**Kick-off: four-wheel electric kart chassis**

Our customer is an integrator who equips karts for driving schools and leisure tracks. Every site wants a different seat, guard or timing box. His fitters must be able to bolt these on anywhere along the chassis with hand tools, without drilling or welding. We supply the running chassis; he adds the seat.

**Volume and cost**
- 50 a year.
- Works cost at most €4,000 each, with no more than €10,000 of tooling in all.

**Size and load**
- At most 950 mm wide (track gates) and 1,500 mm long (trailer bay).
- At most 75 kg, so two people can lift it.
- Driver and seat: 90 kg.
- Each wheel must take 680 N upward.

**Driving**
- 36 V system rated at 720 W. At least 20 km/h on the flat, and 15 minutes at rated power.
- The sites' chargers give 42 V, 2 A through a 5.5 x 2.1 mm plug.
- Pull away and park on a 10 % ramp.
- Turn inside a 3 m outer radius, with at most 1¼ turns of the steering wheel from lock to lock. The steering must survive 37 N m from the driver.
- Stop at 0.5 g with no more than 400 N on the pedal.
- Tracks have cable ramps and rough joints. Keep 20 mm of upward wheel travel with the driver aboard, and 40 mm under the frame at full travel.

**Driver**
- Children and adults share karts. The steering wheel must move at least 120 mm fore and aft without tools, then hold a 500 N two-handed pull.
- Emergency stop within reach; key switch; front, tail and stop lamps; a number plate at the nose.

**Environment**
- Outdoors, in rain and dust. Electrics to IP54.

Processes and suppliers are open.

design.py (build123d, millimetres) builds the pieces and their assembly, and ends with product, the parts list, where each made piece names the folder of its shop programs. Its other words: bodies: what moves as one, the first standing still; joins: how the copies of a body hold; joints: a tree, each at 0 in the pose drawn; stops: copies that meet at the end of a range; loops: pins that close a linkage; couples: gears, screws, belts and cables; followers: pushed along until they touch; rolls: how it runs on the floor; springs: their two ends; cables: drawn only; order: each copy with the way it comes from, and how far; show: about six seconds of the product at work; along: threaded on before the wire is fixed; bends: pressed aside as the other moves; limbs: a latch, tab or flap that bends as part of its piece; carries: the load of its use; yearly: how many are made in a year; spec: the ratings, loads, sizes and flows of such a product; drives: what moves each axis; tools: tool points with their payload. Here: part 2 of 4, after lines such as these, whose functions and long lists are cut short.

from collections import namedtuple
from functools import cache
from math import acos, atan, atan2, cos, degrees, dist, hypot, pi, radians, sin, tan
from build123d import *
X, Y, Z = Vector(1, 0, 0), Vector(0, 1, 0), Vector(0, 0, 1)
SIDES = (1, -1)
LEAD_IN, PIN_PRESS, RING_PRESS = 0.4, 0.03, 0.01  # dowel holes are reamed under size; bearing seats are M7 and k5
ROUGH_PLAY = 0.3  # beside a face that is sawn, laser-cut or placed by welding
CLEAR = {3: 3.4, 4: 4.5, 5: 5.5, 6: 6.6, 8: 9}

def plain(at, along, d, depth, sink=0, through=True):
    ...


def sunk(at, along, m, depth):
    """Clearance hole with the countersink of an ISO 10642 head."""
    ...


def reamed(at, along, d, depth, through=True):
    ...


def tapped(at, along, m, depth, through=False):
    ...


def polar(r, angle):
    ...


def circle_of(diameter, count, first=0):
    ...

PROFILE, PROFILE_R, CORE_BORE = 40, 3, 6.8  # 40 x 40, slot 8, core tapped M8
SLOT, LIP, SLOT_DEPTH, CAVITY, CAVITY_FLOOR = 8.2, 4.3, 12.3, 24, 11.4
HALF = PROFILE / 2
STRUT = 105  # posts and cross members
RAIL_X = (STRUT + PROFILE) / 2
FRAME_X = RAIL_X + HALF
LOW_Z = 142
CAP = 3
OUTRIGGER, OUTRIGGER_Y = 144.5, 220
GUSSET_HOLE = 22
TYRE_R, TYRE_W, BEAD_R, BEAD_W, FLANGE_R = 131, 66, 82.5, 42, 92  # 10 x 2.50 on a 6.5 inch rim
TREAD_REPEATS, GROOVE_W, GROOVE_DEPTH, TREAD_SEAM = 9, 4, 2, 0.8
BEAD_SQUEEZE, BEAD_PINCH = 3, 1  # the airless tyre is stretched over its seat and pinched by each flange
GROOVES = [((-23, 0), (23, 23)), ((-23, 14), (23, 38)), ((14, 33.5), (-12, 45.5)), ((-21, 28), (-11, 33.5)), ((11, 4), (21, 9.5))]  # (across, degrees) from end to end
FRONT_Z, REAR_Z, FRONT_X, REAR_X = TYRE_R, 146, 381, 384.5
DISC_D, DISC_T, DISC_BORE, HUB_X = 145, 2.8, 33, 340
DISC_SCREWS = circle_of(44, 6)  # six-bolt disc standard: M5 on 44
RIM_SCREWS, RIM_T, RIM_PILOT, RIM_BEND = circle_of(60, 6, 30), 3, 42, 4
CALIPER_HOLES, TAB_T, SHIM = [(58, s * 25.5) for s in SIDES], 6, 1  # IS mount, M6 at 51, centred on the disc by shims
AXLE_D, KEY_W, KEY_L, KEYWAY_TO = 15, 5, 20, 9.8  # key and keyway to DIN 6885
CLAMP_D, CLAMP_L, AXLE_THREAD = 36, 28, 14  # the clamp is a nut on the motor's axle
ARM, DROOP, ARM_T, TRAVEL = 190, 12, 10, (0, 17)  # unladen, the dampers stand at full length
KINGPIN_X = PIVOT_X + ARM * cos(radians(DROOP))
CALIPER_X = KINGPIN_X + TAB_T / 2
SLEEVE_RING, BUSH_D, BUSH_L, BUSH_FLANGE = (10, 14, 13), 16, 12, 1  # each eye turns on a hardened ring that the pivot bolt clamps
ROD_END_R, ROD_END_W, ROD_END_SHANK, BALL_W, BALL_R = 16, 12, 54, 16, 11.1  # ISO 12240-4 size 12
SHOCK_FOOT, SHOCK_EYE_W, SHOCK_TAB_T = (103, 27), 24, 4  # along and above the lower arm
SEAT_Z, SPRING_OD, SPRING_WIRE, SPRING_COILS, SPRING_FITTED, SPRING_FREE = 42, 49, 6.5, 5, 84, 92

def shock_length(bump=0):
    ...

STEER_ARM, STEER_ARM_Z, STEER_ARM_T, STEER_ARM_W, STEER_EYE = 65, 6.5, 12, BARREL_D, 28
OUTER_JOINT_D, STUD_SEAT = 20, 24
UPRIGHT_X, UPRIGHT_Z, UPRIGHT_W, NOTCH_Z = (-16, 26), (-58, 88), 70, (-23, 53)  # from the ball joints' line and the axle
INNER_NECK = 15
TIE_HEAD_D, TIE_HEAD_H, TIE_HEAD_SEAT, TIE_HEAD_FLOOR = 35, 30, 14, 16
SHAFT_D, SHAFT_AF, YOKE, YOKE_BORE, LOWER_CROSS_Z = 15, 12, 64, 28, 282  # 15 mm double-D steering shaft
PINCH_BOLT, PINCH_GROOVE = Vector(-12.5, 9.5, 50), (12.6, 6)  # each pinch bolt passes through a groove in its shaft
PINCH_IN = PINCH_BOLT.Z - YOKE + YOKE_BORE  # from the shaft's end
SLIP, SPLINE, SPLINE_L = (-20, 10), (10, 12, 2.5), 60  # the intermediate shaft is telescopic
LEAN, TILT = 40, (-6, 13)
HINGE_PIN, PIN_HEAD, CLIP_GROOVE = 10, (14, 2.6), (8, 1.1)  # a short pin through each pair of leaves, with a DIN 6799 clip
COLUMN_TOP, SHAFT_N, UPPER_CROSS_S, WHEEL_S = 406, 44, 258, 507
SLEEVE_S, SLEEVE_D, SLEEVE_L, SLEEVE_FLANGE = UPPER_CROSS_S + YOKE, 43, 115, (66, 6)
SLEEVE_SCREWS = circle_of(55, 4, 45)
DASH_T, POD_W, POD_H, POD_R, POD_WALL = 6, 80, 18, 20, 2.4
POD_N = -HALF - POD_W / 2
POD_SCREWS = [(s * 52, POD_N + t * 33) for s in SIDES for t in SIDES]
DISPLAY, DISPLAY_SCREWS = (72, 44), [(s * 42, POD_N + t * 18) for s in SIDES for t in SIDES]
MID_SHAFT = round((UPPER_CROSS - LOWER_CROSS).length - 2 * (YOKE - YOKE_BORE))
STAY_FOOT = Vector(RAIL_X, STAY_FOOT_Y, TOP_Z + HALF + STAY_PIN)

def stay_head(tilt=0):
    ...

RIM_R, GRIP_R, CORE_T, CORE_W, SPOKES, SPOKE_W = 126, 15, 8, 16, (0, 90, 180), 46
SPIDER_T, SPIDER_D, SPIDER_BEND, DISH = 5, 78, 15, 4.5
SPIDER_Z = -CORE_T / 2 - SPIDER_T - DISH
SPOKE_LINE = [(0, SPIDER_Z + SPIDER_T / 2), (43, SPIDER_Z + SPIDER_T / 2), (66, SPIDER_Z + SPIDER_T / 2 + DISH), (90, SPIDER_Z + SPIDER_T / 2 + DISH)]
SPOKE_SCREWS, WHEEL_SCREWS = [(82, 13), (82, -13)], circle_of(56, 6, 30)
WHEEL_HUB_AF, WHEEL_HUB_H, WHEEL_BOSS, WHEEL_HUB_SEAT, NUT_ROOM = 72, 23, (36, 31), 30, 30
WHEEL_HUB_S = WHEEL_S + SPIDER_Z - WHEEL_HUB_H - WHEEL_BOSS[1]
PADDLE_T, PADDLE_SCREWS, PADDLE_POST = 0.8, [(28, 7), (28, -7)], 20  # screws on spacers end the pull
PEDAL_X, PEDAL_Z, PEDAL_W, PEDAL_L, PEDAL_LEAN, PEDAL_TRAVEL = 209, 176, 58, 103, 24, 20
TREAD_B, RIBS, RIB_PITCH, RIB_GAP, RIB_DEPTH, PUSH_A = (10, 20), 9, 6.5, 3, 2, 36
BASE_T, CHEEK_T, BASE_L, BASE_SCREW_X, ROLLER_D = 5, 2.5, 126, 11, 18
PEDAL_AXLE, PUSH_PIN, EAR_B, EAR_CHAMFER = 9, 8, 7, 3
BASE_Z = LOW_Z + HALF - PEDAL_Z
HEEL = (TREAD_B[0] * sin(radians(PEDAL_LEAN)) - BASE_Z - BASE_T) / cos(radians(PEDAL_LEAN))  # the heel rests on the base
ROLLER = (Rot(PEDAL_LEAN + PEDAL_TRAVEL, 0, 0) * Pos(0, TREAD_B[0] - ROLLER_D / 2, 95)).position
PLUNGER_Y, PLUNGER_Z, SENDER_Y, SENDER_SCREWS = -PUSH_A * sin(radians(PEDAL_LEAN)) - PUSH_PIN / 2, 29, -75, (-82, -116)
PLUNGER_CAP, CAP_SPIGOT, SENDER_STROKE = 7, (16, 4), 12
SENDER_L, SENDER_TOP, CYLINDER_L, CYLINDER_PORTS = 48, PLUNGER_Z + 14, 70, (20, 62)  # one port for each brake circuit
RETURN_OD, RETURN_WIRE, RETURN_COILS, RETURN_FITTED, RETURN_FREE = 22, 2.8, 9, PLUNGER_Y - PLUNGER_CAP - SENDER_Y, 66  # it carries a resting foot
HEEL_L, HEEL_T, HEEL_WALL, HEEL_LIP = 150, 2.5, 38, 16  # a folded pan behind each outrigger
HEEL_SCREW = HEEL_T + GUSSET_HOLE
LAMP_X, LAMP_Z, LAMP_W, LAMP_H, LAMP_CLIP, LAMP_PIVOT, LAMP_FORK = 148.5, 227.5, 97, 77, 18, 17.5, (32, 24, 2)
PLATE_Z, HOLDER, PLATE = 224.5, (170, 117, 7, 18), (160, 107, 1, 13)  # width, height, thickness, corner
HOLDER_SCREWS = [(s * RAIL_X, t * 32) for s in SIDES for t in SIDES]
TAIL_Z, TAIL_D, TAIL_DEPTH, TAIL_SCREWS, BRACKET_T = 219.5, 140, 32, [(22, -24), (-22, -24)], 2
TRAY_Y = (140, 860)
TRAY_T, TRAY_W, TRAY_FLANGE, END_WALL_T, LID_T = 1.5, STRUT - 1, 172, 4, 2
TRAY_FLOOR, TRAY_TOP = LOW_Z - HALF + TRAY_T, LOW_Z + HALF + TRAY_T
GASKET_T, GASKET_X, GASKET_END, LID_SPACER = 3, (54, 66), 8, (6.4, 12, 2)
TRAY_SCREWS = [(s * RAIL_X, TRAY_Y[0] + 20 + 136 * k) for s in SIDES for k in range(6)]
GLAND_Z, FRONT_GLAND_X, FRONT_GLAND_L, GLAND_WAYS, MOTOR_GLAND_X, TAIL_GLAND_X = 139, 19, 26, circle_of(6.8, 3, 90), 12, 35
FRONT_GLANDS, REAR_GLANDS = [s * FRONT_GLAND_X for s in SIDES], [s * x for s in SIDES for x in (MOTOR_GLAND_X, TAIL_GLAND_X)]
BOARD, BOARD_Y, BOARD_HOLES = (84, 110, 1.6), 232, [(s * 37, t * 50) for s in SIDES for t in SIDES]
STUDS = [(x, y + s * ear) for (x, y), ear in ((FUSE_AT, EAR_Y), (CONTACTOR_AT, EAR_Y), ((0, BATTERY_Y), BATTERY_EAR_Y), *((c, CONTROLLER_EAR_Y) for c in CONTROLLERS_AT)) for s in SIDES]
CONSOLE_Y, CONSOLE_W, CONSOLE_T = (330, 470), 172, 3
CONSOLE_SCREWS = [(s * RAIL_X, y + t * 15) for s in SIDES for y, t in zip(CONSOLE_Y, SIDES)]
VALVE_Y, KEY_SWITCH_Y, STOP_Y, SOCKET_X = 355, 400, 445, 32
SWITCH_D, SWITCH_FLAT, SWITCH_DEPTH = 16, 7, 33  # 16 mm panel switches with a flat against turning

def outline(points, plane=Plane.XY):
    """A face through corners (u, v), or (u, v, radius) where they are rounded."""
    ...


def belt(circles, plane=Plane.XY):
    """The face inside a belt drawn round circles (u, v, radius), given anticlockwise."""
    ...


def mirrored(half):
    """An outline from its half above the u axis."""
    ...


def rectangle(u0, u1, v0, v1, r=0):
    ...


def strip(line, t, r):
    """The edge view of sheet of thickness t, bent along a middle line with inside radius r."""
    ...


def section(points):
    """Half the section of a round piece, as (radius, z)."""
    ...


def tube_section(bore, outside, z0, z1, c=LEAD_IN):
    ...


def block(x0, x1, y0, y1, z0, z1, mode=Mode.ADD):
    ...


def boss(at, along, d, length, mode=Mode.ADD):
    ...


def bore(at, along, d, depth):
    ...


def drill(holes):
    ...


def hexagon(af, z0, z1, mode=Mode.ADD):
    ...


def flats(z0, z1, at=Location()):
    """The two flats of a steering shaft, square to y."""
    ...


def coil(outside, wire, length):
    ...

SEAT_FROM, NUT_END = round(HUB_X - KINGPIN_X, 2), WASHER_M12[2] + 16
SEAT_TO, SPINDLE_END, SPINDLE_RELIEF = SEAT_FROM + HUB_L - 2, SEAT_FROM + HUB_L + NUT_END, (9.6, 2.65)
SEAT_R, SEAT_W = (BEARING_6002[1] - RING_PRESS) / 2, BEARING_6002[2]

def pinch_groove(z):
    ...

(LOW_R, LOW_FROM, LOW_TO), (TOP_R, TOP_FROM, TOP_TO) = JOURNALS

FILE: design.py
DASH_HOLES = [*[tapped((x, SHAFT_N + y, DASH_T), -Z, 5, DASH_T, through=True) for x, y in SLEEVE_SCREWS], *[plain((x, y, DASH_T), -Z, CLEAR[3], DASH_T) for x, y in DISPLAY_SCREWS],
              *[plain((x, y, DASH_T), -Z, CLEAR[4], DASH_T) for x, y in POD_SCREWS]]


def make_dash_plate():
    """Lid of the pod and carrier of the steering sleeve."""
    front, back, lobe = POD_N - POD_W / 2, SHAFT_N + SLEEVE_FLANGE[0] / 2, SLEEVE_FLANGE[0] / 2
    with BuildPart() as part:
        half = [(FRAME_X, front, POD_R), (FRAME_X, HALF, PROFILE_R), (lobe + 12, HALF, 8), (lobe - 5, back, 22)]
        extrude(outline([*half, *[(-x, y, r) for x, y, r in reversed(half)]]), DASH_T)
        extrude(outline(rectangle(-DISPLAY[0] / 2, DISPLAY[0] / 2, POD_N - DISPLAY[1] / 2, POD_N + DISPLAY[1] / 2, 3)), DASH_T, mode=Mode.SUBTRACT)
        bore((0, SHAFT_N, 0), Z, SLEEVE_D + 0.3, DASH_T)
        for s in SIDES:
            bore((s * RAIL_X, 0, 0), Z, CLEAR[8], DASH_T)
        drill(DASH_HOLES)
    return part.part


def make_dash_pod():
    x, y0, y1 = FRAME_X, POD_N - POD_W / 2, POD_N + POD_W / 2
    with BuildPart() as part:
        extrude(outline(rectangle(-x, x, y0, y1, POD_R)), POD_H)
        chamfer(part.edges().group_by(Axis.Z)[0], 0.5)
        extrude(outline(rectangle(POD_WALL - x, x - POD_WALL, y0 + POD_WALL, y1 - POD_WALL, POD_R - POD_WALL), Plane.XY.offset(POD_WALL)), POD_H, mode=Mode.SUBTRACT)
        for u, v in POD_SCREWS:  # bosses for heat-set inserts
            boss((u, v, 1), Z, 11, POD_H - 1)
            bore((u, v, POD_H), -Z, 5, 10)
        block(-RAIL_X - SLOT / 2, SLOT / 2 - RAIL_X, y1 - 2 * POD_WALL, y1, POD_WALL, POD_H, Mode.SUBTRACT)  # cable notch in front of the profile's slot
    return part.part


FLANGE_AT = COLUMN_TOP + DASH_T - SLEEVE_S
SLEEVE_SECTION = [(SEAT_R + LEAD_IN, 0), (SLEEVE_D / 2 - 0.5, 0), (SLEEVE_D / 2, 0.5), (SLEEVE_D / 2, FLANGE_AT), (SLEEVE_FLANGE[0] / 2 - 0.5, FLANGE_AT), (SLEEVE_FLANGE[0] / 2, FLANGE_AT + 0.5),
                  (SLEEVE_FLANGE[0] / 2, FLANGE_AT + SLEEVE_FLANGE[1] - 0.5), (SLEEVE_FLANGE[0] / 2 - 0.5, FLANGE_AT + SLEEVE_FLANGE[1]), (SLEEVE_D / 2, FLANGE_AT + SLEEVE_FLANGE[1]), (SLEEVE_D / 2, SLEEVE_L - 0.5),
                  (SLEEVE_D / 2 - 0.5, SLEEVE_L), (SEAT_R + LEAD_IN, SLEEVE_L), (SEAT_R, SLEEVE_L - LEAD_IN), (SEAT_R, SLEEVE_L - SEAT_W), (12.5, SLEEVE_L - SEAT_W), (12.5, SEAT_W), (SEAT_R, SEAT_W), (SEAT_R, LEAD_IN)]
SLEEVE_HOLES = [plain((x, y, FLANGE_AT + SLEEVE_FLANGE[1]), -Z, CLEAR[5], SLEEVE_FLANGE[1]) for x, y in SLEEVE_SCREWS]


def make_steering_sleeve():
    with BuildPart() as part:
        revolve(section(SLEEVE_SECTION), Axis.Z)
        drill(SLEEVE_HOLES)
    return part.part


# z from the sleeve's lower end; the collar on the upper bearing takes the driver's push, the pinch yoke under the lower one the pull
COLLAR_TO = WHEEL_HUB_S - SLEEVE_S
UPPER_SEAT_TO, UPPER_END, KEY_Z = COLLAR_TO + WHEEL_HUB_SEAT - 2, COLLAR_TO + WHEEL_HUB_SEAT + NUT_END, COLLAR_TO + WHEEL_HUB_SEAT / 2
UPPER_SECTION = [(0, -YOKE_BORE), (SHAFT_D / 2 - 0.8, -YOKE_BORE), (SHAFT_D / 2 - 0.01, 0.8 - YOKE_BORE), (SHAFT_D / 2 - 0.01, SLEEVE_L - SEAT_W - 1), (TOP_R, SLEEVE_L - SEAT_W), (TOP_R, SLEEVE_L),
                 (9.75, SLEEVE_L), (9.75, COLLAR_TO), (SHAFT_D / 2 - 0.01, COLLAR_TO), (SHAFT_D / 2 - 0.01, UPPER_SEAT_TO - 0.5),
                 (SHAFT_D / 2 - 0.5, UPPER_SEAT_TO), (SPINDLE_RELIEF[0] / 2, UPPER_SEAT_TO), (SPINDLE_RELIEF[0] / 2, UPPER_SEAT_TO + SPINDLE_RELIEF[1]), (6, UPPER_SEAT_TO + SPINDLE_RELIEF[1]), (6, UPPER_END - 1.2), (4.8, UPPER_END), (0, UPPER_END)]
KEYSEAT_AT = SHAFT_D / 2 - 3


def key_outline(z):
    return belt([(0, z + s * (KEY_L - KEY_W) / 2, KEY_W / 2) for s in SIDES], Plane.YZ.offset(KEYSEAT_AT))


def make_upper_shaft():
    with BuildPart() as part:
        revolve(section(UPPER_SECTION), Axis.Z)
        flats(-YOKE_BORE, 0, Rot(0, 0, 90))
        pinch_groove(PINCH_IN - YOKE_BORE)
        extrude(key_outline(KEY_Z), KEY_W, mode=Mode.SUBTRACT)
    return part.part


# ---------------------------------------------------------------- steering wheel; +y points to six o'clock

PADDLE_Z = SPIDER_Z - WHEEL_HUB_H
WHEEL_HUB_Z = PADDLE_Z - WHEEL_BOSS[1]
WHEEL_HUB_HOLES = [reamed((0, 0, WHEEL_HUB_Z), Z, SHAFT_D, WHEEL_HUB_SEAT), *[tapped((x, y, SPIDER_Z), -Z, 4, 10) for x, y in WHEEL_SCREWS], *[tapped((s * x, y, PADDLE_Z), Z, 4, 9) for s in SIDES for x, y in PADDLE_SCREWS]]


def make_wheel_hub():
    with BuildPart() as part:
        extrude(outline([(x, y, 4) for x, y in circle_of(WHEEL_HUB_AF / cos(pi / 8), 8, 22.5)], Plane.XY.offset(PADDLE_Z)), WHEEL_HUB_H)
        boss((0, 0, WHEEL_HUB_Z), Z, *WHEEL_BOSS)
        bore((0, 0, WHEEL_HUB_Z + WHEEL_HUB_SEAT), Z, NUT_ROOM, WHEEL_BOSS[1] + WHEEL_HUB_H)  # room for the nut and its socket
        drill(WHEEL_HUB_HOLES)
        block(0, KEYWAY_TO, -KEY_W / 2, KEY_W / 2, WHEEL_HUB_Z, WHEEL_HUB_Z + WHEEL_HUB_SEAT, Mode.SUBTRACT)
    return part.part


def spoke_screws(z, spokes=SPOKES):
    return [(Rot(0, 0, a) * Pos(x, y, z)).position for a in spokes for x, y in SPOKE_SCREWS]


def make_wheel_spider():
    with BuildPart() as part:
        boss((0, 0, SPIDER_Z), Z, SPIDER_D, SPIDER_T)
        for angle in SPOKES:
            extrude(outline(strip(SPOKE_LINE, SPIDER_T, SPIDER_BEND), Plane.XZ.rotated((0, 0, angle))), SPOKE_W / 2, both=True)
        for x, y, d in [(0, 0, NUT_ROOM), *[(*c, CLEAR[4]) for c in WHEEL_SCREWS], *[(p.X, p.Y, CLEAR[4]) for p in spoke_screws(0)]]:
            bore((x, y, 0), -Z, d, 20)
    return part.part


CORE_HOLES = [tapped(p, Z, 4, CORE_T, through=True) for p in spoke_screws(-CORE_T / 2)]


def core_sketch():
    with BuildSketch() as sketch:
        Circle(RIM_R + CORE_W / 2)
        Circle(RIM_R - CORE_W / 2, mode=Mode.SUBTRACT)
        with PolarLocations(72, 3, 0, 270):
            RectangleRounded(RIM_R - 72, SPOKE_W - 4, 4, align=(Align.MIN, Align.CENTER))
    return sketch.sketch.face()


def make_wheel_core():
    with BuildPart() as part:
        extrude(core_sketch(), CORE_T / 2, both=True)
        drill(CORE_HOLES)
    return part.part


BLEND_ROWS = [(91, 53, 15), (98, 54, 16), (105, 58, 19), (112, 70, 23), (119, 80, 26)]  # radius, width, thickness
THUMB_RESTS, SEAMS, SEAM_BAND = (-38, 218), (-90, -47, 35, 90, 145, 227), (0.3, 4)
FINGER_DIPS, DIP_R, DIP_DEPTH = [90 + s * (98 - 7.5 * k) for s in SIDES for k in range(5)], 16, 1.2  # on the rim's back, behind each side spoke


@cache
def grip_body():
    with BuildPart() as part:
        with BuildSketch(Plane.YZ):
            with Locations((-RIM_R, 0)):
                Circle(GRIP_R)
                Rectangle(2 * (GRIP_R + SEAM_BAND[0]), SEAM_BAND[1])  # the band where the mould parts
        revolve(axis=Axis.Z)
        for angle in FINGER_DIPS:
            with Locations(Plane((*polar(RIM_R, angle), DIP_DEPTH + 1), x_dir=Z, z_dir=(*polar(1, angle + 90), 0))):
                Torus(GRIP_R + DIP_R + 1, DIP_R, mode=Mode.SUBTRACT)
        for angle in SPOKES:
            plane = Plane.YZ.rotated((0, 0, angle))
            loft([outline(rectangle(-w / 2, w / 2, -t / 2, t / 2, 0.45 * t), plane.offset(r)) for r, w, t in BLEND_ROWS])
        for angle in THUMB_RESTS:  # each swells from the rim's inside
            rows = [(angle + step, RIM_R - shift, r) for step, shift, r in ((-13, 2, 9), (-7, 7, 11), (0, 10, 12), (7, 7, 11), (13, 2, 9))]
            loft([Face(Wire.make_circle(r, Plane((*polar(at, a), 0), x_dir=(*polar(1, a), 0), z_dir=(*polar(1, a + 90), 0)))) for a, at, r in rows])
        for angle in SEAMS:
            with Locations(Plane((*polar(RIM_R, angle), 0), x_dir=Z, z_dir=(*polar(1, angle + 90), 0))):
                Torus(GRIP_R + 0.6, 1.1, mode=Mode.SUBTRACT)
    return part.part


def make_wheel_grip():
    body, core = grip_body(), core_sketch()
    with BuildPart() as part:
        add(body)
        extrude(core, CORE_T / 2, both=True, mode=Mode.SUBTRACT)
    return part.part


CAP_T, CAP_DOME = 4, (21, 2.5)
CAP_DOME_R = (CAP_DOME[0] ** 2 + CAP_DOME[1] ** 2) / (2 * CAP_DOME[1])
CAP_SECTION = [(CAP_DOME[0], CAP_T), (SPIDER_D / 2 - 3, CAP_T), (SPIDER_D / 2 - 1.5, CAP_T - 1.5), (SPIDER_D / 2 - 1.5, CAP_T - 2.5), (SPIDER_D / 2, CAP_T - 2.5), (SPIDER_D / 2, 0), (0, 0), (0, CAP_T + CAP_DOME[1])]
CAP_HOLES = [sunk((x, y, CAP_T), -Z, 4, CAP_T) for x, y in WHEEL_SCREWS]


def make_hub_cap():
    with BuildPart() as part:
        with BuildSketch(Plane.XZ):
            with BuildLine():
                Polyline(*CAP_SECTION)
                RadiusArc(CAP_SECTION[-1], CAP_SECTION[0], CAP_DOME_R)
            make_face()
        revolve(axis=Axis.Z)
        drill(CAP_HOLES)
    return part.part


def make_paddle():
    """A leaf that the fingers pull against its switch."""
    with BuildPart() as part:
        with BuildSketch():
            with BuildLine():
                FilletPolyline((88, 47), (72, 47), (72, 16), (21, 13), (21, -13), (72, -16), (72, -47), (88, -47), radius=4)
                ThreePointArc((88, -47), (107, 0), (88, 47))
            make_face()
            with Locations((61, 0)):
                SlotOverall(16, 12, mode=Mode.SUBTRACT)
            with Locations(*PADDLE_SCREWS):
                Circle(CLEAR[4] / 2, mode=Mode.SUBTRACT)
        extrude(amount=PADDLE_T, dir=Z)
    return part.part


# ---------------------------------------------------------------- pedals

CHEEK_X, BASE_TONGUE = PEDAL_W / 2 - CHEEK_T, 22  # the tongue lies under the pedal's heel
EAR_X, EAR_W = CHEEK_X - 0.5, 8
PEDAL_HOLES = [reamed((EAR_X, 0, 0), -X, PEDAL_AXLE, 2 * EAR_X), reamed((EAR_X, 0, PUSH_A), -X, PUSH_PIN - PIN_PRESS, 2 * EAR_X)]
RIB_GROOVES = [(k - (RIBS - 2) / 2) * RIB_PITCH for k in range(RIBS - 1)]


def make_pedal():
    """z runs along the tread, y toward the driver."""
    w = PEDAL_W / 2
    with BuildPart() as part:
        extrude(outline([(-w, -HEEL, 2), (w, -HEEL, 2), (w, PEDAL_L, 14), (-w, PEDAL_L, 14)], Plane.XZ.offset(-TREAD_B[1])), TREAD_B[1] - TREAD_B[0])
        for x in RIB_GROOVES:
            block(x - RIB_GAP / 2, x + RIB_GAP / 2, TREAD_B[1] - RIB_DEPTH, TREAD_B[1], -HEEL, PEDAL_L, Mode.SUBTRACT)
        ear = [(TREAD_B[0], -EAR_B), (TREAD_B[0], PUSH_A + PUSH_PIN), (-EAR_B, PUSH_A + PUSH_PIN), (-EAR_B, EAR_CHAMFER - EAR_B), (EAR_CHAMFER - EAR_B, -EAR_B)]
        for x in (-EAR_X, EAR_X - EAR_W):
            extrude(outline(ear, Plane.YZ.offset(x)), EAR_W)
        drill(PEDAL_HOLES)
    return part.part


CHEEK_HOLES = [plain((p.Y, p.Z, CHEEK_T), -Z, 6.1, CHEEK_T) for p in (Vector(), ROLLER)]


def make_pedal_base():
    with BuildPart() as part:
        extrude(outline([(-CHEEK_X, -BASE_L), (CHEEK_X, -BASE_L), (CHEEK_X, BASE_TONGUE, 5), (-CHEEK_X, BASE_TONGUE, 5)]), BASE_T)
        for x, y, m in [*[(s * BASE_SCREW_X, 0, 6) for s in SIDES], *[(0, y, 5) for y in SENDER_SCREWS]]:
            bore((x, y, 0), Z, CLEAR[m], BASE_T)
    return part.part


def make_pedal_cheek():
    with BuildPart() as part:
        extrude(belt([(0, 0, 9), (ROLLER.Y, ROLLER.Z, 8), (5 - BASE_L, 0, 5), (1 - BASE_L, BASE_Z + 1, 1), (8, BASE_Z + 1, 1)]), CHEEK_T)
        drill(CHEEK_HOLES)
    return part.part


AXLE_R = (PEDAL_AXLE - 0.05) / 2
PEDAL_AXLE_SECTION = [(0, -CHEEK_X), (AXLE_R - 0.2, -CHEEK_X), (AXLE_R, 0.2 - CHEEK_X), (AXLE_R, CHEEK_X - 0.2), (AXLE_R - 0.2, CHEEK_X), (0, CHEEK_X)]
PEDAL_AXLE_HOLES = [tapped((0, 0, s * CHEEK_X), -Z * s, 6, 12) for s in SIDES]


def make_pedal_axle():
    """Screwed between the cheeks; one carries the pedal, one the roller."""
    with BuildPart() as part:
        revolve(section(PEDAL_AXLE_SECTION), Axis.Z)
        drill(PEDAL_AXLE_HOLES)
    return part.part


ROLLER_BORE = PEDAL_AXLE + 0.1
ROLLER_SECTION = tube_section(ROLLER_BORE, ROLLER_D, ROUGH_PLAY - CHEEK_X, CHEEK_X - ROUGH_PLAY)


def make_pedal_stop():
    with BuildPart() as part:
        revolve(section(ROLLER_SECTION), Axis.Z)
    return part.part


CAP_RELIEF, CAP_STUD = (4.6, 2), 8
CAP_SHOULDER, CAP_TIP = -CAP_SPIGOT[1], -CAP_SPIGOT[1] - CAP_STUD
PLUNGER_CAP_SECTION = [(0, CAP_TIP), (2.3, CAP_TIP), (3, CAP_TIP + 0.7), (3, CAP_SHOULDER - CAP_RELIEF[1]), (CAP_RELIEF[0] / 2, CAP_SHOULDER - CAP_RELIEF[1]), (CAP_RELIEF[0] / 2, CAP_SHOULDER),
                       (CAP_SPIGOT[0] / 2 - LEAD_IN, CAP_SHOULDER), (CAP_SPIGOT[0] / 2, CAP_SHOULDER + LEAD_IN), (CAP_SPIGOT[0] / 2, 0),
                       (RETURN_OD / 2, 0), (RETURN_OD / 2, PLUNGER_CAP - LEAD_IN), (RETURN_OD / 2 - LEAD_IN, PLUNGER_CAP), (0, PLUNGER_CAP)]


def make_plunger_cap():
    with BuildPart() as part:
        revolve(section(PLUNGER_CAP_SECTION), Axis.Z)
    return part.part


def make_pedal_spring():
    return coil(RETURN_OD, RETURN_WIRE, RETURN_FITTED)


HEEL_CORNER, HEEL_X = 2 * HEEL_T + 1, OUTRIGGER / 2
HEEL_ACROSS = [(s * (HEEL_X - HEEL_T / 2), z) for s, z in ((-1, HEEL_WALL), (-1, HEEL_T / 2), (1, HEEL_T / 2), (1, HEEL_WALL))]
HEEL_ALONG = [(HEEL_T / 2, HEEL_WALL), (HEEL_T / 2, HEEL_T / 2), (HEEL_L - HEEL_T / 2, HEEL_T / 2), (HEEL_L - HEEL_T / 2, HEEL_LIP)]
HEEL_SIDE_SCREWS, HEEL_FRONT_SCREWS = (HEEL_SCREW, HEEL_L - HEEL_SCREW), [s * (HEEL_X - HEEL_SCREW) for s in SIDES]


def make_heel_plate():
    """One wall is screwed to the lower rail and the front wall to the outrigger; the origin is under the middle of its front edge."""
    with BuildPart() as part:
        extrude(outline(strip(HEEL_ACROSS, HEEL_T, HEEL_T), Plane.XZ.offset(HEEL_CORNER - HEEL_L)), HEEL_L - 2 * HEEL_CORNER)
        extrude(outline(strip(HEEL_ALONG, HEEL_T, HEEL_T), Plane.YZ), HEEL_X - HEEL_CORNER, both=True)
        for y in HEEL_SIDE_SCREWS:
            bore((-HEEL_X, y, HALF), X, CLEAR[6], OUTRIGGER)
        for x in HEEL_FRONT_SCREWS:
            bore((x, 0, HALF), Y, CLEAR[6], HEEL_T)
    return part.part


# ---------------------------------------------------------------- brackets, plate, tray

(FORK_W, FORK_L, FORK_T), FORK_TIP_R = LAMP_FORK, 8
FORK_LINE = [(s * (FORK_W - FORK_T) / 2, z) for s, z in ((-1, LAMP_PIVOT + FORK_TIP_R), (-1, FORK_T / 2), (1, FORK_T / 2), (1, LAMP_PIVOT + FORK_TIP_R))]


def make_lamp_bracket():
    with BuildPart() as part:
        extrude(section(strip(FORK_LINE, FORK_T, FORK_T)), FORK_L / 2, both=True)
        fillet(part.edges().filter_by(Axis.X).group_by(Axis.Z)[-1], FORK_TIP_R)
        bore((0, 0, 0), Z, CLEAR[8], FORK_T)
        bore((-FORK_W / 2, 0, LAMP_PIVOT), X, CLEAR[6], FORK_W)
    return part.part


TAIL_LINE = [(TAIL_DEPTH - 2, BRACKET_T / 2), (-BRACKET_T / 2, BRACKET_T / 2), (-BRACKET_T / 2, 43)]
TAIL_BRACKET_W, TAIL_FOOT_Y = 66, TAIL_DEPTH - HALF


def make_tail_bracket():
    with BuildPart() as part:
        extrude(outline(strip(TAIL_LINE, BRACKET_T, BRACKET_T), Plane.YZ), TAIL_BRACKET_W / 2, both=True)
        for x, z in TAIL_SCREWS:
            bore((x, TAIL_FOOT_Y, 0), Z, CLEAR[6], BRACKET_T)
            bore((x, 0, TAIL_Z + z - LOW_Z - HALF), -Y, CLEAR[5], BRACKET_T)
    return part.part


def rounded(size, z=0, more=0):
    w, h, _, r = size
    return outline(rectangle(-w / 2 - more, w / 2 + more, -h / 2 - more, h / 2 + more, r + more), Plane.XY.offset(z))


HOLDER_FLOOR = HOLDER[2] - PLATE[2]


def make_plate_holder():
    with BuildPart() as part:
        extrude(rounded(HOLDER), HOLDER[2])
        chamfer(part.edges().group_by(Axis.Z)[-1], 1)
        extrude(rounded(PLATE, HOLDER_FLOOR, 0.5), PLATE[2], mode=Mode.SUBTRACT)
        extrude(outline(rectangle(-55, 55, -36, 36, 10)), HOLDER[2], mode=Mode.SUBTRACT)
        drill([sunk((x, y, HOLDER_FLOOR), -Z, 6, HOLDER_FLOOR) for x, y in HOLDER_SCREWS])
    return part.part


def make_number_plate():
    with BuildPart() as part:
        extrude(rounded(PLATE), PLATE[2])
    return part.part


TRAY_HALF = [(TRAY_FLANGE / 2, TRAY_TOP - TRAY_T / 2), ((TRAY_W - TRAY_T) / 2, TRAY_TOP - TRAY_T / 2), ((TRAY_W - TRAY_T) / 2, TRAY_FLOOR - TRAY_T / 2)]
TRAY_LINE = [*[(-x, z) for x, z in TRAY_HALF], *TRAY_HALF[::-1]]
TRAY_HOLES = [*[plain((x, y, TRAY_FLOOR), -Z, 4, TRAY_T) for x, y in STUDS], *[plain((x, BOARD_Y + y, TRAY_FLOOR), -Z, 4.2, TRAY_T) for x, y in BOARD_HOLES]]  # clinched heads close these holes


def make_tray():
    with BuildPart() as part:
        extrude(outline(strip(TRAY_LINE, TRAY_T, TRAY_T), Plane.XZ.offset(-TRAY_Y[1])), TRAY_Y[1] - TRAY_Y[0])
        for x, y in TRAY_SCREWS:
            bore((x, y, TRAY_TOP), -Z, CLEAR[6], TRAY_T)
        drill(TRAY_HOLES)
    return part.part


def end_wall(glands, thread):
    """It is welded into the tray's end all round; y is the frame's z."""
    x = TRAY_W / 2 - TRAY_T
    with BuildPart() as part:
        extrude(outline([(-x, TRAY_FLOOR, TRAY_T), (x, TRAY_FLOOR, TRAY_T), (x, TRAY_TOP), (-x, TRAY_TOP)]), END_WALL_T)
        for at in glands:
            bore((at, GLAND_Z, 0), Z, thread + 0.3, END_WALL_T)
    return part.part


def make_front_gland_plate():
    return end_wall(FRONT_GLANDS, 20)


def make_rear_gland_plate():
    return end_wall(REAR_GLANDS, 12)


def make_lid_gasket():
    (inside, outside), (front, rear) = GASKET_X, TRAY_Y
    with BuildPart() as part:
        extrude(outline(rectangle(-outside, outside, front, rear, 3)), GASKET_T)
        extrude(outline(rectangle(-inside, inside, front + GASKET_END, rear - GASKET_END, 3)), GASKET_T, mode=Mode.SUBTRACT)
    return part.part


def make_tray_lid():
    with BuildPart() as part:
        extrude(outline(rectangle(-TRAY_FLANGE / 2, TRAY_FLANGE / 2, *TRAY_Y, 3)), LID_T)
        for x, y in TRAY_SCREWS:
            bore((x, y, 0), Z, CLEAR[6], LID_T)
    return part.part


def make_console():
    with BuildPart() as part:
        with BuildSketch():
            add(outline(rectangle(-CONSOLE_W / 2, CONSOLE_W / 2, *CONSOLE_Y, 8)))
            with Locations(*[(0, y) for y in (VALVE_Y, KEY_SWITCH_Y, STOP_Y)]):
                Circle(SWITCH_D / 2 + 0.1, mode=Mode.SUBTRACT)
            with Locations(*[(SWITCH_FLAT + 0.1, y) for y in (VALVE_Y, KEY_SWITCH_Y, STOP_Y)]):  # the cut-outs' flats
                Rectangle(2, SWITCH_D, align=(Align.MIN, Align.CENTER))
            with Locations((SOCKET_X, STOP_Y)):  # 8 mm panel socket
                Circle(4.15, mode=Mode.SUBTRACT)
            with Locations(*CONSOLE_SCREWS):
                Circle(CLEAR[6] / 2, mode=Mode.SUBTRACT)
        extrude(amount=CONSOLE_T)
    return part.part


def make_control_board():
    with BuildPart() as part:
        Box(*BOARD, align=(Align.CENTER, Align.CENTER, Align.MIN))
        for x, y in BOARD_HOLES:
            bore((x, y, 0), Z, 3.2, BOARD[2])
    return part.part


# ---------------------------------------------------------------- standard parts

HEADS = {"ISO4762": {4: (7, 4, 3), 6: (10, 6, 5), 8: (13, 8, 6), 10: (16, 10, 8)}, "ISO4017": {8: (13, 5.3, 0)},
         "ISO7380": {3: (5.7, 1.65, 2), 4: (7.6, 2.2, 2.5), 5: (9.5, 2.75, 3), 6: (10.5, 3.3, 4), 8: (14, 4.4, 5)},
         "ISO10642": {4: (8.96, 0, 2.5), 5: (11.2, 0, 3), 6: (13.44, 0, 4), 8: (17.92, 0, 5)}}  # across, high, key
NUTS = {"ISO10511": {4: (7, 3.2, 5), 6: (10, 5.2, 7), 8: (13, 6.8, 9.2), 10: (16, 8.4, 11.4), 12: (18, 10.8, 14.4)},
        "ISO4032": {12: (18, 10.8, 10.8)}, "ISO4035": {8: (13, 4, 4), 12: (18, 6, 6), 16: (24, 8, 8)}}  # across flats, hexagon, overall


def make_screw(standard, m, length):
    d, k, key = HEADS[standard][m]
    shank = [(0, -length), (m / 2 - 0.4, -length), (m / 2, 0.4 - length)]
    head = {"ISO4762": [(m / 2, 0), (d / 2, 0), (d / 2, 0.9 * k), (0.45 * d, k), (0, k)], "ISO4017": [(m / 2, 0), (0, 0)],
            "ISO7380": [(m / 2, 0), (d / 2, 0), (d / 2, 0.2 * k), (0.42 * d, 0.6 * k), (0.28 * d, 0.92 * k), (0.24 * d, k), (0, k)], "ISO10642": [(m / 2, (m - d) / 2), (d / 2, 0), (0, 0)]}
    with BuildPart() as part:
        revolve(section(shank + head[standard]), Axis.Z)
        if key:
            hexagon(key, k - 0.45 * m, k, Mode.SUBTRACT)
        else:
            hexagon(d, 0, k)
    return part.part


def make_set_screw(m, length):
    with BuildPart() as part:
        revolve(section([(0, -length), (0.4 * m, -length), (m / 2, 0.1 * m - length), (m / 2, 0), (0, 0)]), Axis.Z)
        hexagon(m / 2, -m / 2, 0, Mode.SUBTRACT)
    return part.part


def make_nut(standard, m):
    af, h, overall = NUTS[standard][m]
    with BuildPart() as part:
        hexagon(af, 0, h)
        revolve(section([(0, 0), (af / 2, 0), (0.6 * af, 0.08 * af), (0.6 * af, h - 0.08 * af), (af / 2, h), (0, h)]), Axis.Z, mode=Mode.INTERSECT)
        if overall > h:
            revolve(section([(0, h), (0.47 * af, h), (0.4 * af, overall), (0, overall)]), Axis.Z)
        bore((0, 0, 0), Z, m, overall)
    return part.part


def make_round(points):
    with BuildPart() as part:
        revolve(section(points), Axis.Z)
    return part.part


def make_pin(d, length):
    return make_round([(0, 0), (0.4 * d, 0), (d / 2, d / 10), (d / 2, length - d / 10), (0.4 * d, length), (0, length)])


def make_sleeve(inside, outside, z0, z1):
    return make_round(rectangle(inside / 2, outside / 2, z0, z1))


def make_washer(size):
    return make_sleeve(*size[:2], 0, size[2])


def make_o_ring(inside, cord):
    with BuildPart() as part:
        Torus((inside + cord) / 2, cord / 2)
    return part.part


def make_inner_ring(size):
    d, D, w = size
    return make_sleeve(d, d + 0.32 * (D - d), 0, w)


def make_outer_ring(size):
    d, D, w = size
    seal, rim = d / 2 + 0.16 * (D - d) + 0.03, D / 2 - 0.16 * (D - d)
    return make_round([(seal, 0.3), (rim, 0.3), (rim, 0), (D / 2, 0), (D / 2, w), (rim, w), (rim, w - 0.3), (seal, w - 0.3)])

def make_slot_nut(m):
    """z = 0 is the profile's face; the nut is long in y."""
    half = [(3.9, -1), (3.9, -LIP), (6.75, -LIP), (6.75, -8), (4.5, -10.5)]
    with BuildPart() as part:
        extrude(section([*half, *[(-x, z) for x, z in reversed(half)]]), 8, both=True)
        bore((0, 0, 0), -Z, m, SLOT_DEPTH)
        if m == 8:
            block(-5, 5, -8, 8, 0, -LIP + 0.01, Mode.SUBTRACT)
    return part.part


def make_end_cap():
    with BuildPart() as part:
        extrude(outline(rectangle(-HALF, HALF, -HALF, HALF, 1)), CAP)
        boss((0, 0, 0), -Z, CORE_BORE + 0.09, 10)
    return part.part


def make_corner_bracket():
    with BuildPart() as part:
        extrude(outline([(0, 0), (38, 0), (38, 5), (5, 38), (0, 38)]), 14, both=True)
        block(5, 38, 5, 38, -10.5, 10.5, Mode.SUBTRACT)
        bore((GUSSET_HOLE, 0, 0), Y, CLEAR[6], 5)
        bore((0, GUSSET_HOLE, 0), X, CLEAR[6], 5)
    return part.part


def make_arm_bush():
    r, end = SLEEVE_RING[1] / 2 + 0.03, BUSH_FLANGE - BUSH_L
    return make_round([(11, 0), (11, BUSH_FLANGE), (r, BUSH_FLANGE), (r, end), (BUSH_D / 2, end), (BUSH_D / 2, 0)])


def make_e_clip():
    """It opens toward +x."""
    with BuildPart() as part:
        revolve(section(rectangle(CLIP_GROOVE[0] / 2, 8, 0, 1)), Axis.Z)
        block(0, 8, -3.5, 3.5, 0, 1, Mode.SUBTRACT)
    return part.part


def make_key():
    with BuildPart() as part:
        extrude(key_outline(0), KEY_W)
    return part.part


# ---------------------------------------------------------------- bought units

def make_rod_end(shank=12):
    """The ball's axis is z, the shank points to -x."""
    with BuildPart() as part:
        Sphere(ROD_END_R)
        Box(2 * ROD_END_R + 2, 2 * ROD_END_R + 2, ROD_END_W, mode=Mode.INTERSECT)
        boss((-12.5, 0, 0), -X, shank, ROD_END_SHANK - 12.5)
        boss((-13, 0, 0), -X, 14, 6)
        Sphere(BALL_R + 0.03, mode=Mode.SUBTRACT)
        for s in SIDES:
            bore((0, 0, s * 5), Z * s, 20.6, 3)
    return part.part


def make_rod_end_ball():
    with BuildPart() as part:
        Sphere(BALL_R)
        Box(30, 30, BALL_W, mode=Mode.INTERSECT)
        Hole(6)
    return part.part


SHOCK, DAMPER_TOP, PISTON_Z, RING_T = shock_length(), 96, (76, 84), 6


def make_damper_body():
    thread = [p for z in range(15, 35, 2) for p in ((13.2, z), (14, z + 1))]
    collars = [(14, 56), (17.5, 56), (17.5, 60), (14, 60), (14, 67), (16.5, 68), (16.5, DAMPER_TOP - 3), (13, DAMPER_TOP)]
    with BuildPart() as part:
        revolve(section([(0, 6), (9, 6), (10, 13), (13.2, 13), *thread, *collars, (0, DAMPER_TOP)]), Axis.Z)
        boss((0, -8, 0), Y, 20, 16)
        boss((0, -SHOCK_EYE_W / 2, 0), Y, 14, SHOCK_EYE_W)
        bore((0, -SHOCK_EYE_W / 2, 0), Y, 8.06, SHOCK_EYE_W)
        low, high = PISTON_Z[0] + shock_length(TRAVEL[1]) - SHOCK, PISTON_Z[1] + shock_length(TRAVEL[0]) - SHOCK
        bore((0, 0, low), Z, 22.06, high - low)
        bore((0, 0, low), Z, 12.06, DAMPER_TOP)
    return part.part


def make_damper_rod():
    seat = SEAT_Z + SPRING_FITTED
    cup = [(6, seat - 2), (17.5, seat - 2), (17.5, seat), (SPRING_OD / 2 - 1, seat), (SPRING_OD / 2 - 1, seat + 2), (12, seat + 5), (10, seat + 5), (10, seat + 8), (8, seat + 10)]
    with BuildPart() as part:
        revolve(section([(0, PISTON_Z[0]), (11, PISTON_Z[0]), (11, PISTON_Z[1]), (6, PISTON_Z[1]), *cup, (8, SHOCK - 7), (0, SHOCK - 7)]), Axis.Z)
        boss((0, -8, SHOCK), Y, 22, 16)
        boss((0, -SHOCK_EYE_W / 2, SHOCK), Y, 16, SHOCK_EYE_W)
        bore((0, -SHOCK_EYE_W / 2, SHOCK), Y, 10.06, SHOCK_EYE_W)
    return part.part


def make_preload_ring():
    """z = 0 is the spring's seat."""
    with BuildPart() as part:
        revolve(section([(14, -RING_T), (SPRING_OD / 2, -RING_T), (SPRING_OD / 2, 0), (17.5, 0), (17.5, 4), (14, 4)]), Axis.Z)
        for x, y in circle_of(SPRING_OD + 1, 6):
            bore((x, y, -RING_T), Z, 5, RING_T)
        bore((0, 0, -RING_T / 2), Y, 3, SPRING_OD)
    return part.part


def crowned(side, crown):
    """A tyre's section: its side wall as (radius, z) from the bore outward, and a curve over the crown."""
    r, z = side[-1]
    with BuildSketch(Plane.XZ) as sketch:
        with BuildLine():
            Polyline(*side[::-1], *[(u, -v) for u, v in side])
            Spline((r, -z), (crown - 0.21 * (crown - r), -z / 2), (crown, 0), (crown - 0.21 * (crown - r), z / 2), (r, z))
        make_face()
    return sketch.sketch.face()


def make_tyre():
    shoulder, wide = TYRE_R - 14, TYRE_W / 2 - 3
    bead = BEAD_W / 2 + BEAD_PINCH
    wall = [(BEAD_R - BEAD_SQUEEZE, bead - RIM_BEND), (BEAD_R + RIM_BEND, bead), (FLANGE_R + 1, bead), (FLANGE_R + 2, BEAD_W / 2 + 6), (FLANGE_R + 9, TYRE_W / 2), (shoulder - 4, TYRE_W / 2), (shoulder, wide)]
    grooves = []
    for (z0, a0), (z1, a1) in GROOVES:
        half = (TYRE_R - 4) * sin(radians(a1 - a0) / 2)
        slot = belt([(-half, z0, GROOVE_W / 2), (half, z1, GROOVE_W / 2)])
        grooves += [Plane.YZ.rotated((0, 0, (a0 + a1) / 2 + 360 * k / TREAD_REPEATS + 1)).offset(shoulder - 6) * slot for k in range(TREAD_REPEATS)]
    with BuildPart() as part:
        revolve(crowned(wall, TYRE_R), Axis.Z)
        extrude(grooves, 25, mode=Mode.SUBTRACT)
        revolve(crowned([(shoulder - 10, wide), (shoulder - GROOVE_DEPTH, wide)], TYRE_R - GROOVE_DEPTH), Axis.Z)  # the grooves' floors
        Torus(TYRE_R, TREAD_SEAM / 2, mode=Mode.SUBTRACT)  # the mould's seam
    return part.part


OUTLET_R = 4  # the cable leaves the axle through an elbow
AXLE_SHOULDER = KINGPIN_X + UPRIGHT_X[1] - REAR_X
AXLE_END, AXLE_KEY = CALIPER_X - CLAMP_L - REAR_X, (CALIPER_X - REAR_X + AXLE_SHOULDER) / 2


def make_motor_stator():
    """Axle and wound stack of a hub motor; z = 0 is the tyre's middle."""
    with BuildPart() as part:
        revolve(section([(0, AXLE_END - 2 * OUTLET_R), (OUTLET_R, AXLE_END - 2 * OUTLET_R), (OUTLET_R, AXLE_END), (AXLE_THREAD / 2 - 0.5, AXLE_END), (AXLE_THREAD / 2, AXLE_END + 0.5), (AXLE_THREAD / 2, AXLE_END + CLAMP_L + 0.5),
                         (AXLE_D / 2 - 0.01, AXLE_END + CLAMP_L + 1), (AXLE_D / 2 - 0.01, AXLE_SHOULDER), (11, AXLE_SHOULDER), (11, -26), (15, -26), (15, -3), (48, -3), (48, -13.5), (72, -13.5),
                         (72, 13.5), (48, 13.5), (48, 3), (15, 3), (15, 26), (11, 26), (11, 36), (0, 36)]), Axis.Z)
        extrude(key_outline(AXLE_KEY), KEY_W, mode=Mode.SUBTRACT)
    return part.part


def make_motor_rotor():
    face, b = HUB_X - REAR_X, BEAD_W / 2
    rim = [(78, 28), (80, b + 3), (FLANGE_R, b + 3), (FLANGE_R, b), (BEAD_R, b)]
    outside = [(11.05, face), (49.5, face), (49.5, face + 12), (60, face + 12), *[(r, -z) for r, z in rim], *rim[::-1], (60, 33), (56.5, 33), (56.5, 38.5), (55.5, 39.5), (19, 39.5), (19, 42.5), (0, 42.5)]
    inside = [(0, 37), (11.05, 37), (11.05, 26.05), (58, 26.05), (72.5, 18), (72.5, -18), (58, -26.05), (11.05, -26.05)]
    with BuildPart() as part:
        revolve(section(outside + inside), Axis.Z)
        for x, y in DISC_SCREWS:
            bore((x, y, face), Z, 5, 12)
        for x, y in circle_of(113, 10):  # scallops of the outer cover
            bore((x, y, 34), Z, 12, 6)
    return part.part


def make_axle_clamp():
    """A slit nut; its two screws, which lie along y on the +x side, lock it on the thread."""
    with BuildPart() as part:
        revolve(section(tube_section(AXLE_THREAD, CLAMP_D, 0, CLAMP_L)), Axis.Z)
        block(0, CLAMP_D, -0.75, 0.75, 0, CLAMP_L - 6, Mode.SUBTRACT)
        block(0, CLAMP_D, -CLAMP_D, CLAMP_D, CLAMP_L - 7, CLAMP_L - 5.5, Mode.SUBTRACT)
        for z in (5.5, 15.5):
            bore((12.5, 5, z), Y, 8, 14)
            boss((12.5, -11, z), Y, 4, 16)
            boss((12.5, 5, z), Y, 7, 4)
            bore((12.5, 7, z), Y, 3, 2)
    return part.part


def make_caliper():
    """z = 0 is its mounting face, the axle lies on z."""
    disc = HUB_X - CALIPER_X - SHIM
    with BuildPart() as part:
        extrude(outline(rectangle(54, 86, -20, 20, 8), Plane.XY.offset(8)), disc + 1)
        extrude(belt([(*c, 6.5) for c in CALIPER_HOLES], Plane.XY.offset(10)), 10)
        for x, y in CALIPER_HOLES:
            boss((x, y, 0), Z, 13, 10)
            bore((x, y, 0), Z, 6, 14)
        boss((68, 0, 8), -Z, 24, 4)
        bore((0, 0, disc - DISC_T - 0.3), Z, DISC_D + 4, DISC_T + 0.6)
    return part.part


INNER_STUD, INNER_THREAD = 17, (24, 58)


def make_inner_joint():
    """Axial ball joint; the ball's centre is the origin and z points out along the rack."""
    back = -INNER_NECK
    with BuildPart() as part:
        revolve(section([(0, back - INNER_STUD), (5, back - INNER_STUD), (5, back), (11, back), (11, 7), (10, 8), (9, 8), (6.6, 4), (0, 4)]), Axis.Z)
        for s in SIDES:  # spanner flats
            block(s * 9.5, s * 12, -12, 12, back, back + 8, Mode.SUBTRACT)
        Sphere(8.03, mode=Mode.SUBTRACT)
    return part.part


def make_inner_ball():
    start, end = INNER_THREAD
    with BuildPart() as part:
        Sphere(8)
        revolve(section([(0, 0), (4, 0), (4, 12), (6, 15), (6, end), (0, end)]), Axis.Z)
        hexagon(13, 15, start)
    return part.part


def make_outer_joint():
    """Housing of a ball joint that is pressed into the steering arm up to its flange; the ball's centre is the origin."""
    r, half = OUTER_JOINT_D / 2, STEER_ARM_T / 2
    with BuildPart() as part:
        revolve(section([(0, -half - 3.5), (7, -half - 3.5), (8, -half - 1.5), (r + 1.5, -half - 1.5), (r + 1.5, -half), (r, -half), (r, half - LEAD_IN), (r - LEAD_IN, half), (7.4, half), (6, 3), (0, 3)]), Axis.Z)
        Sphere(7.03, mode=Mode.SUBTRACT)
    return part.part


STUD_TOP = STUD_SEAT + TIE_HEAD_FLOOR + 13


def make_outer_ball():
    with BuildPart() as part:
        Sphere(7)
        revolve(section([(0, 0), (4, 0), (4, 7), (7, 13), (5, 13), (5, STUD_TOP), (0, STUD_TOP)]), Axis.Z)
        hexagon(17, 13, STUD_SEAT)
    return part.part


def shaft_bore(z0, z1, turn):
    with BuildSketch(Plane.XY.offset(z0)) as sketch:
        Circle(SHAFT_D / 2 + 0.02)
        Rectangle(2 * SHAFT_D, SHAFT_AF + 0.04, rotation=turn, mode=Mode.INTERSECT)
    extrude(sketch.sketch, z1 - z0, mode=Mode.SUBTRACT)


def make_pinch_yoke():
    """The cross lies at the origin with this yoke's pin along y; the hub points to +z."""
    with BuildPart() as part:
        extrude(belt([(0, 0, 10), (10, 42, 3), (-10, 42, 3)], Plane.XZ), 22, both=True)
        extrude(outline([(-22, -11), (22, -11), (22, 45), (-14, 45), (-22, 32, 6)], Plane.YZ), 14, both=True, mode=Mode.INTERSECT)
        extrude(outline(rectangle(-15, 15, -20, 27, 5), Plane.YZ), 14, both=True, mode=Mode.SUBTRACT)
        boss((0, 0, 33), Z, 26, YOKE - 36)
        boss((0, 0, 33), Z, 19, YOKE - 33)
        extrude(outline([(0, 40), (22, 40), (22, YOKE - 5, 8), (0, YOKE - 5)], Plane.YZ), -PINCH_BOLT.X, both=True)
        block(-1.5, 1.5, 0, 23, 30, YOKE, Mode.SUBTRACT)
        bore(PINCH_BOLT, X, 6, 25)
        bore(PINCH_BOLT, X, CLEAR[6], 12)
        bore((0, -22, 0), Y, 14.04, 44)
        shaft_bore(YOKE - YOKE_BORE, YOKE, 90)
    return part.part


def make_wide_yoke():
    """Its pin lies along x."""
    with BuildPart() as part:
        extrude(belt([(0, 0, 11), (0, 30, 11)], Plane.YZ), 22.5, both=True)
        chamfer(part.faces().filter_by(Axis.X).edges(), 1.2)
        for s in SIDES:  # forged ribs across the cheeks' edges
            for z in (14, 19, 24):
                boss((-21, s * 10.2, z), X, 3.6, 42)
        extrude(section(rectangle(-15, 15, -20, 26, 4)), 12, both=True, mode=Mode.SUBTRACT)
        revolve(section([(0, 27), (10, 27), (14, 37), (14, YOKE - 1), (13, YOKE), (0, YOKE)]), Axis.Z)
        for s in SIDES:
            bore((s * 22.5, 0, 30), -X * s, 14, 0.8)
        bore((-22.5, 0, 0), X, 14.04, 45)
        shaft_bore(25, YOKE, 0)
        bore((0, 14, PINCH_BOLT.Z), -Y, 6, 9)
    return part.part


def make_joint_cross():
    with BuildPart() as part:
        Sphere(9.5)
        for way in (X, -X, Y, -Y):
            boss(way * 5, way, 10, 8)
            boss(way * 12.5, way, 16, 2.45)
            boss(way * 14, way, 14, 7.5)
    return part.part


TUBE_FROM, DIMPLE = YOKE_BORE + SLIP[1], SHAFT_AF / 2 - 1  # z from the slider's end
SLIDER_STOP = TUBE_FROM + SPLINE_L - SLIP[0]


def splines(z0, z1, play, mode):
    root, outside, width = (size + play for size in SPLINE)
    with BuildSketch(Plane.XY.offset(z0)) as sketch:
        with PolarLocations(0, 3, 0, 180):
            Rectangle(2 * outside, width)
        Circle(outside / 2, mode=Mode.INTERSECT)
        Circle(root / 2)
    extrude(sketch.sketch, z1 - z0, mode=mode)


def shaft_end(end, way):
    """A double-D end for a wide yoke, with a dimple for the set screw."""
    flats(end, end + way * YOKE_BORE)
    bore((0, DIMPLE, end + way * PINCH_IN), Y, 6.1, 2)


def make_intermediate_shaft():
    """Tube of the telescopic shaft."""
    with BuildPart() as part:
        revolve(section([(0, TUBE_FROM), (SHAFT_D / 2, TUBE_FROM), (SHAFT_D / 2, MID_SHAFT - 0.8), (SHAFT_D / 2 - 0.8, MID_SHAFT), (0, MID_SHAFT)]), Axis.Z)
        shaft_end(MID_SHAFT, -1)
        splines(TUBE_FROM, TUBE_FROM + SPLINE_L, 0.06, Mode.SUBTRACT)
        bore((0, 0, TUBE_FROM + SPLINE_L), Z, SPLINE[1] + 0.06, SLIP[1] - SLIP[0] + 5)
    return part.part


def make_shaft_slider():
    """Its round head can't pass the tube's splines."""
    with BuildPart() as part:
        revolve(section([(0, 0), (SHAFT_D / 2 - 0.8, 0), (SHAFT_D / 2, 0.8), (SHAFT_D / 2, YOKE_BORE), (0, YOKE_BORE)]), Axis.Z)
        shaft_end(0, 1)
        splines(YOKE_BORE, SLIDER_STOP, 0, Mode.ADD)
        boss((0, 0, SLIDER_STOP), Z, SPLINE[1], 4)
    return part.part


STAY = (stay_head() - STAY_FOOT).length
STAY_BODY, STAY_PISTON = 123, (72, 82)
STAY_STROKE = [(stay_head(end) - STAY_FOOT).length - STAY + spare for end, spare in zip(TILT, (-0.7, 0.7))]  # the column meets its stops before the piston does


def make_stay_body():
    """Locking gas spring, along z from its lower eye."""
    low, high = (z + travel for z, travel in zip(STAY_PISTON, STAY_STROKE))
    with BuildPart() as part:
        revolve(section([(0, 4), (4.5, 4), (4.5, 14), (6.5, 14), (7.5, 16), (7.5, STAY_BODY - 2), (6.5, STAY_BODY), (0, STAY_BODY)]), Axis.Z)
        boss((-5, 0, 0), X, 14, 10)
        bore((-5, 0, 0), X, 6.06, 10)
        bore((0, 0, low), Z, 12.06, high - low)
        bore((0, 0, low), Z, 8.06, STAY_BODY)
    return part.part


def make_stay_rod():
    with BuildPart() as part:
        revolve(section([(0, STAY_PISTON[0]), (6, STAY_PISTON[0]), (6, STAY_PISTON[1]), (4, STAY_PISTON[1]), (4, STAY - 22), (4.9, STAY - 22), (4.9, STAY - 4), (0, STAY - 4)]), Axis.Z)
        boss((-5, 0, STAY), X, 14, 10)
        bore((-5, 0, STAY), X, 6.06, 10)
        extrude(outline([(3, STAY - 14), (9, STAY - 14), (13, STAY - 55), (11, STAY - 55), (7, STAY - 20), (3, STAY - 20)], Plane.YZ), 3, both=True)  # release lever
    return part.part


def make_sender(length, reservoir=False):
    """Body of the throttle's sensor or the master cylinder, in the pedal's axes."""
    floor = BASE_Z + BASE_T
    with BuildPart() as part:
        block(-14, 14, SENDER_Y, SENDER_Y - length, floor, SENDER_TOP)
        fillet(part.edges().filter_by(Axis.Y).group_by(Axis.Z)[-1], 8)
        if reservoir:
            boss((0, SENDER_Y - sum(CYLINDER_PORTS) / 2, PLUNGER_Z + 8), Z, 24, 20)
        bore((0, SENDER_Y, PLUNGER_Z), -Y, 9.56, 22)
        bore((0, SENDER_Y - 15.5, PLUNGER_Z), -Y, 14.06, SENDER_STROKE + 6.5)
        for y in SENDER_SCREWS:
            bore((0, y, floor), Z, 5, 12)
    return part.part


PLUNGER_END = PLUNGER_Y - PLUNGER_CAP - CAP_SPIGOT[1]


def make_plunger():
    with BuildPart() as part:
        boss((0, PLUNGER_END, PLUNGER_Z), -Y, 9.5, PLUNGER_END - SENDER_Y + 17)
        boss((0, SENDER_Y - 16, PLUNGER_Z), -Y, 14, 6)
        bore((0, PLUNGER_END, PLUNGER_Z), -Y, 6, 10)
    return part.part


def lamp_outline(less, y):
    w, h, c = LAMP_W / 2 - less, LAMP_H / 2 - less, LAMP_CLIP - 0.6 * less
    return outline(mirrored([(w, h - c), (w - c, h), (c - w, h), (-w, h - c)]), Plane.XZ.offset(-y))


def make_head_lamp():
    """The origin is its middle, above the bracket's bolt."""
    pivot = LOW_Z + HALF + LAMP_PIVOT - LAMP_Z
    with BuildPart() as part:
        loft([lamp_outline(less, y) for less, y in ((3, -30), (0, -26), (0, -12), (5, -6))], ruled=True)
        loft([lamp_outline(less, y) for less, y in ((6, -30), (8, -28))], mode=Mode.SUBTRACT)
        extrude(lamp_outline(16, -6), -10)
        for x in range(-27, 28, 6):  # cooling fins
            extrude(outline([(-7, -31), (8, -31, 6), (16, -16, 6), (16, 16, 6), (8, 31, 6), (-7, 31)], Plane.YZ.offset(x - 1)), 2)
        for s in SIDES:
            for z in range(-18, 19, 6):
                block(s * 30, s * 43, -7, 6, z - 1, z + 1)
        extrude(belt([(0, pivot, 7.5), (-6, 10 - LAMP_H / 2, 9)], Plane.YZ), FORK_W / 2 - FORK_T, both=True)
        bore((-FORK_W / 2, 0, pivot), X, CLEAR[6], FORK_W)
    return part.part


def make_tail_lamp():
    """4 inch round lamp in its bezel; z = 0 is the frame's tail and y is up."""
    with BuildPart() as part:
        revolve(section([(0, -TAIL_DEPTH), (43, -TAIL_DEPTH), (46, -TAIL_DEPTH + 4), (46, 0), (TAIL_D / 2, 0), (TAIL_D / 2, 6), (TAIL_D / 2 - 3, 10), (59, 10), (59, 7), (56, 7), (56, 12), (53, 15), (0, 15)]), Axis.Z)
        for x, y in circle_of(31, 4) + circle_of(76, 8):
            with Locations((x, y, 15)):
                Cone(6.5, 5, 1.5, align=(Align.CENTER, Align.CENTER, Align.MIN))
        extrude(outline(rectangle(-28, 28, -10, 28, 4), Plane.XY.offset(-TAIL_DEPTH)), -10)  # plug
        for x, y in TAIL_SCREWS:
            bore((x, y, -TAIL_DEPTH), Z, 5, 12)
    return part.part


def make_display():
    with BuildPart() as part:
        block(-46, 46, POD_N - 25, POD_N + 25, -10, 0)
        extrude(outline(rectangle(0.3 - DISPLAY[0] / 2, DISPLAY[0] / 2 - 0.3, POD_N + 0.3 - DISPLAY[1] / 2, POD_N - 0.3 + DISPLAY[1] / 2, 3)), DASH_T - 0.5)
        for x, y in DISPLAY_SCREWS:
            bore((x, y, 0), -Z, 3, 7)
    return part.part


def switch_body():
    """What lies behind the panel's face: a thread with its flat, and the potted terminals."""
    r = SWITCH_D / 2
    revolve(section([(0, -SWITCH_DEPTH), (SWITCH_FLAT, -SWITCH_DEPTH), (SWITCH_FLAT, -12), (r, -12), (r, 0), (0, 0)]), Axis.Z)
    block(SWITCH_FLAT, r, -r, r, -12, 0, Mode.SUBTRACT)


def make_stop_button():
    with BuildPart() as part:
        switch_body()
        revolve(section([(0, 0), (11, 0), (11, 3), (7, 3), (7, 10), (14, 10), (14, 15), (10, 18), (0, 18.5)]), Axis.Z)
    return part.part


def make_key_switch():
    with BuildPart() as part:
        switch_body()
        revolve(section([(0, 0), (11, 0), (10, 4), (0, 4)]), Axis.Z)
        extrude(outline([(-3, 4), (3, 4), (9, 18, 4), (-9, 18, 4)], Plane.XZ), 1, both=True)
    return part.part


VALVE_L = 24


def make_brake_valve():
    """z = 0 is the panel's back; its button, pushed while the pedal is down, holds the rear brakes on."""
    with BuildPart() as part:
        block(-14, STRUT / 2 - 0.5, -VALVE_L / 2, VALVE_L / 2, -HALF, 0)
        boss((0, 0, 0), Z, SWITCH_D, 9)
        block(SWITCH_FLAT, SWITCH_D, -SWITCH_D, SWITCH_D, 0, 9, Mode.SUBTRACT)
        boss((0, 0, 9), Z, 12, 10)
    return part.part


def make_panel_nut(m, af):
    with BuildPart() as part:
        hexagon(af, 0, 3)
        bore((0, 0, 0), Z, m, 3)
    return part.part


def make_keypad():
    with BuildPart() as part:
        extrude(outline(rectangle(74, 90, -SPOKE_W / 2 + 1, SPOKE_W / 2 - 1, 5)), 5)
        for y in (-14, 0, 14):
            boss((82, y, 5), Z, 10, 2)
    return part.part


def make_paddle_switch():
    """It hangs on the hub's side face, with its lever over the paddle."""
    with BuildPart() as part:
        block(WHEEL_HUB_AF / 2, 52, -11, 11, PADDLE_Z + 3, SPIDER_Z - 1)
    return part.part


def make_switch_lever():
    with BuildPart() as part:
        extrude(section(strip([(38, PADDLE_Z + 2.8), (44, PADDLE_Z + 2.8), (74, PADDLE_Z + 0.4)], 0.4, 2)), 2, both=True)
    return part.part


def ears(reach):
    extrude(belt([(0, reach, 6), (0, -reach, 6)]), 2.5)
    for s in SIDES:
        bore((0, s * reach, 0), Z, CLEAR[4], 2.5)


def make_eared_box(w, length, h, ear):
    """Fuse holder, contactor or controller, with an ear for a stud at each end."""
    with BuildPart() as part:
        extrude(outline(rectangle(-w / 2, w / 2, -length / 2, length / 2, 2)), h)
        ears(ear)
    return part.part
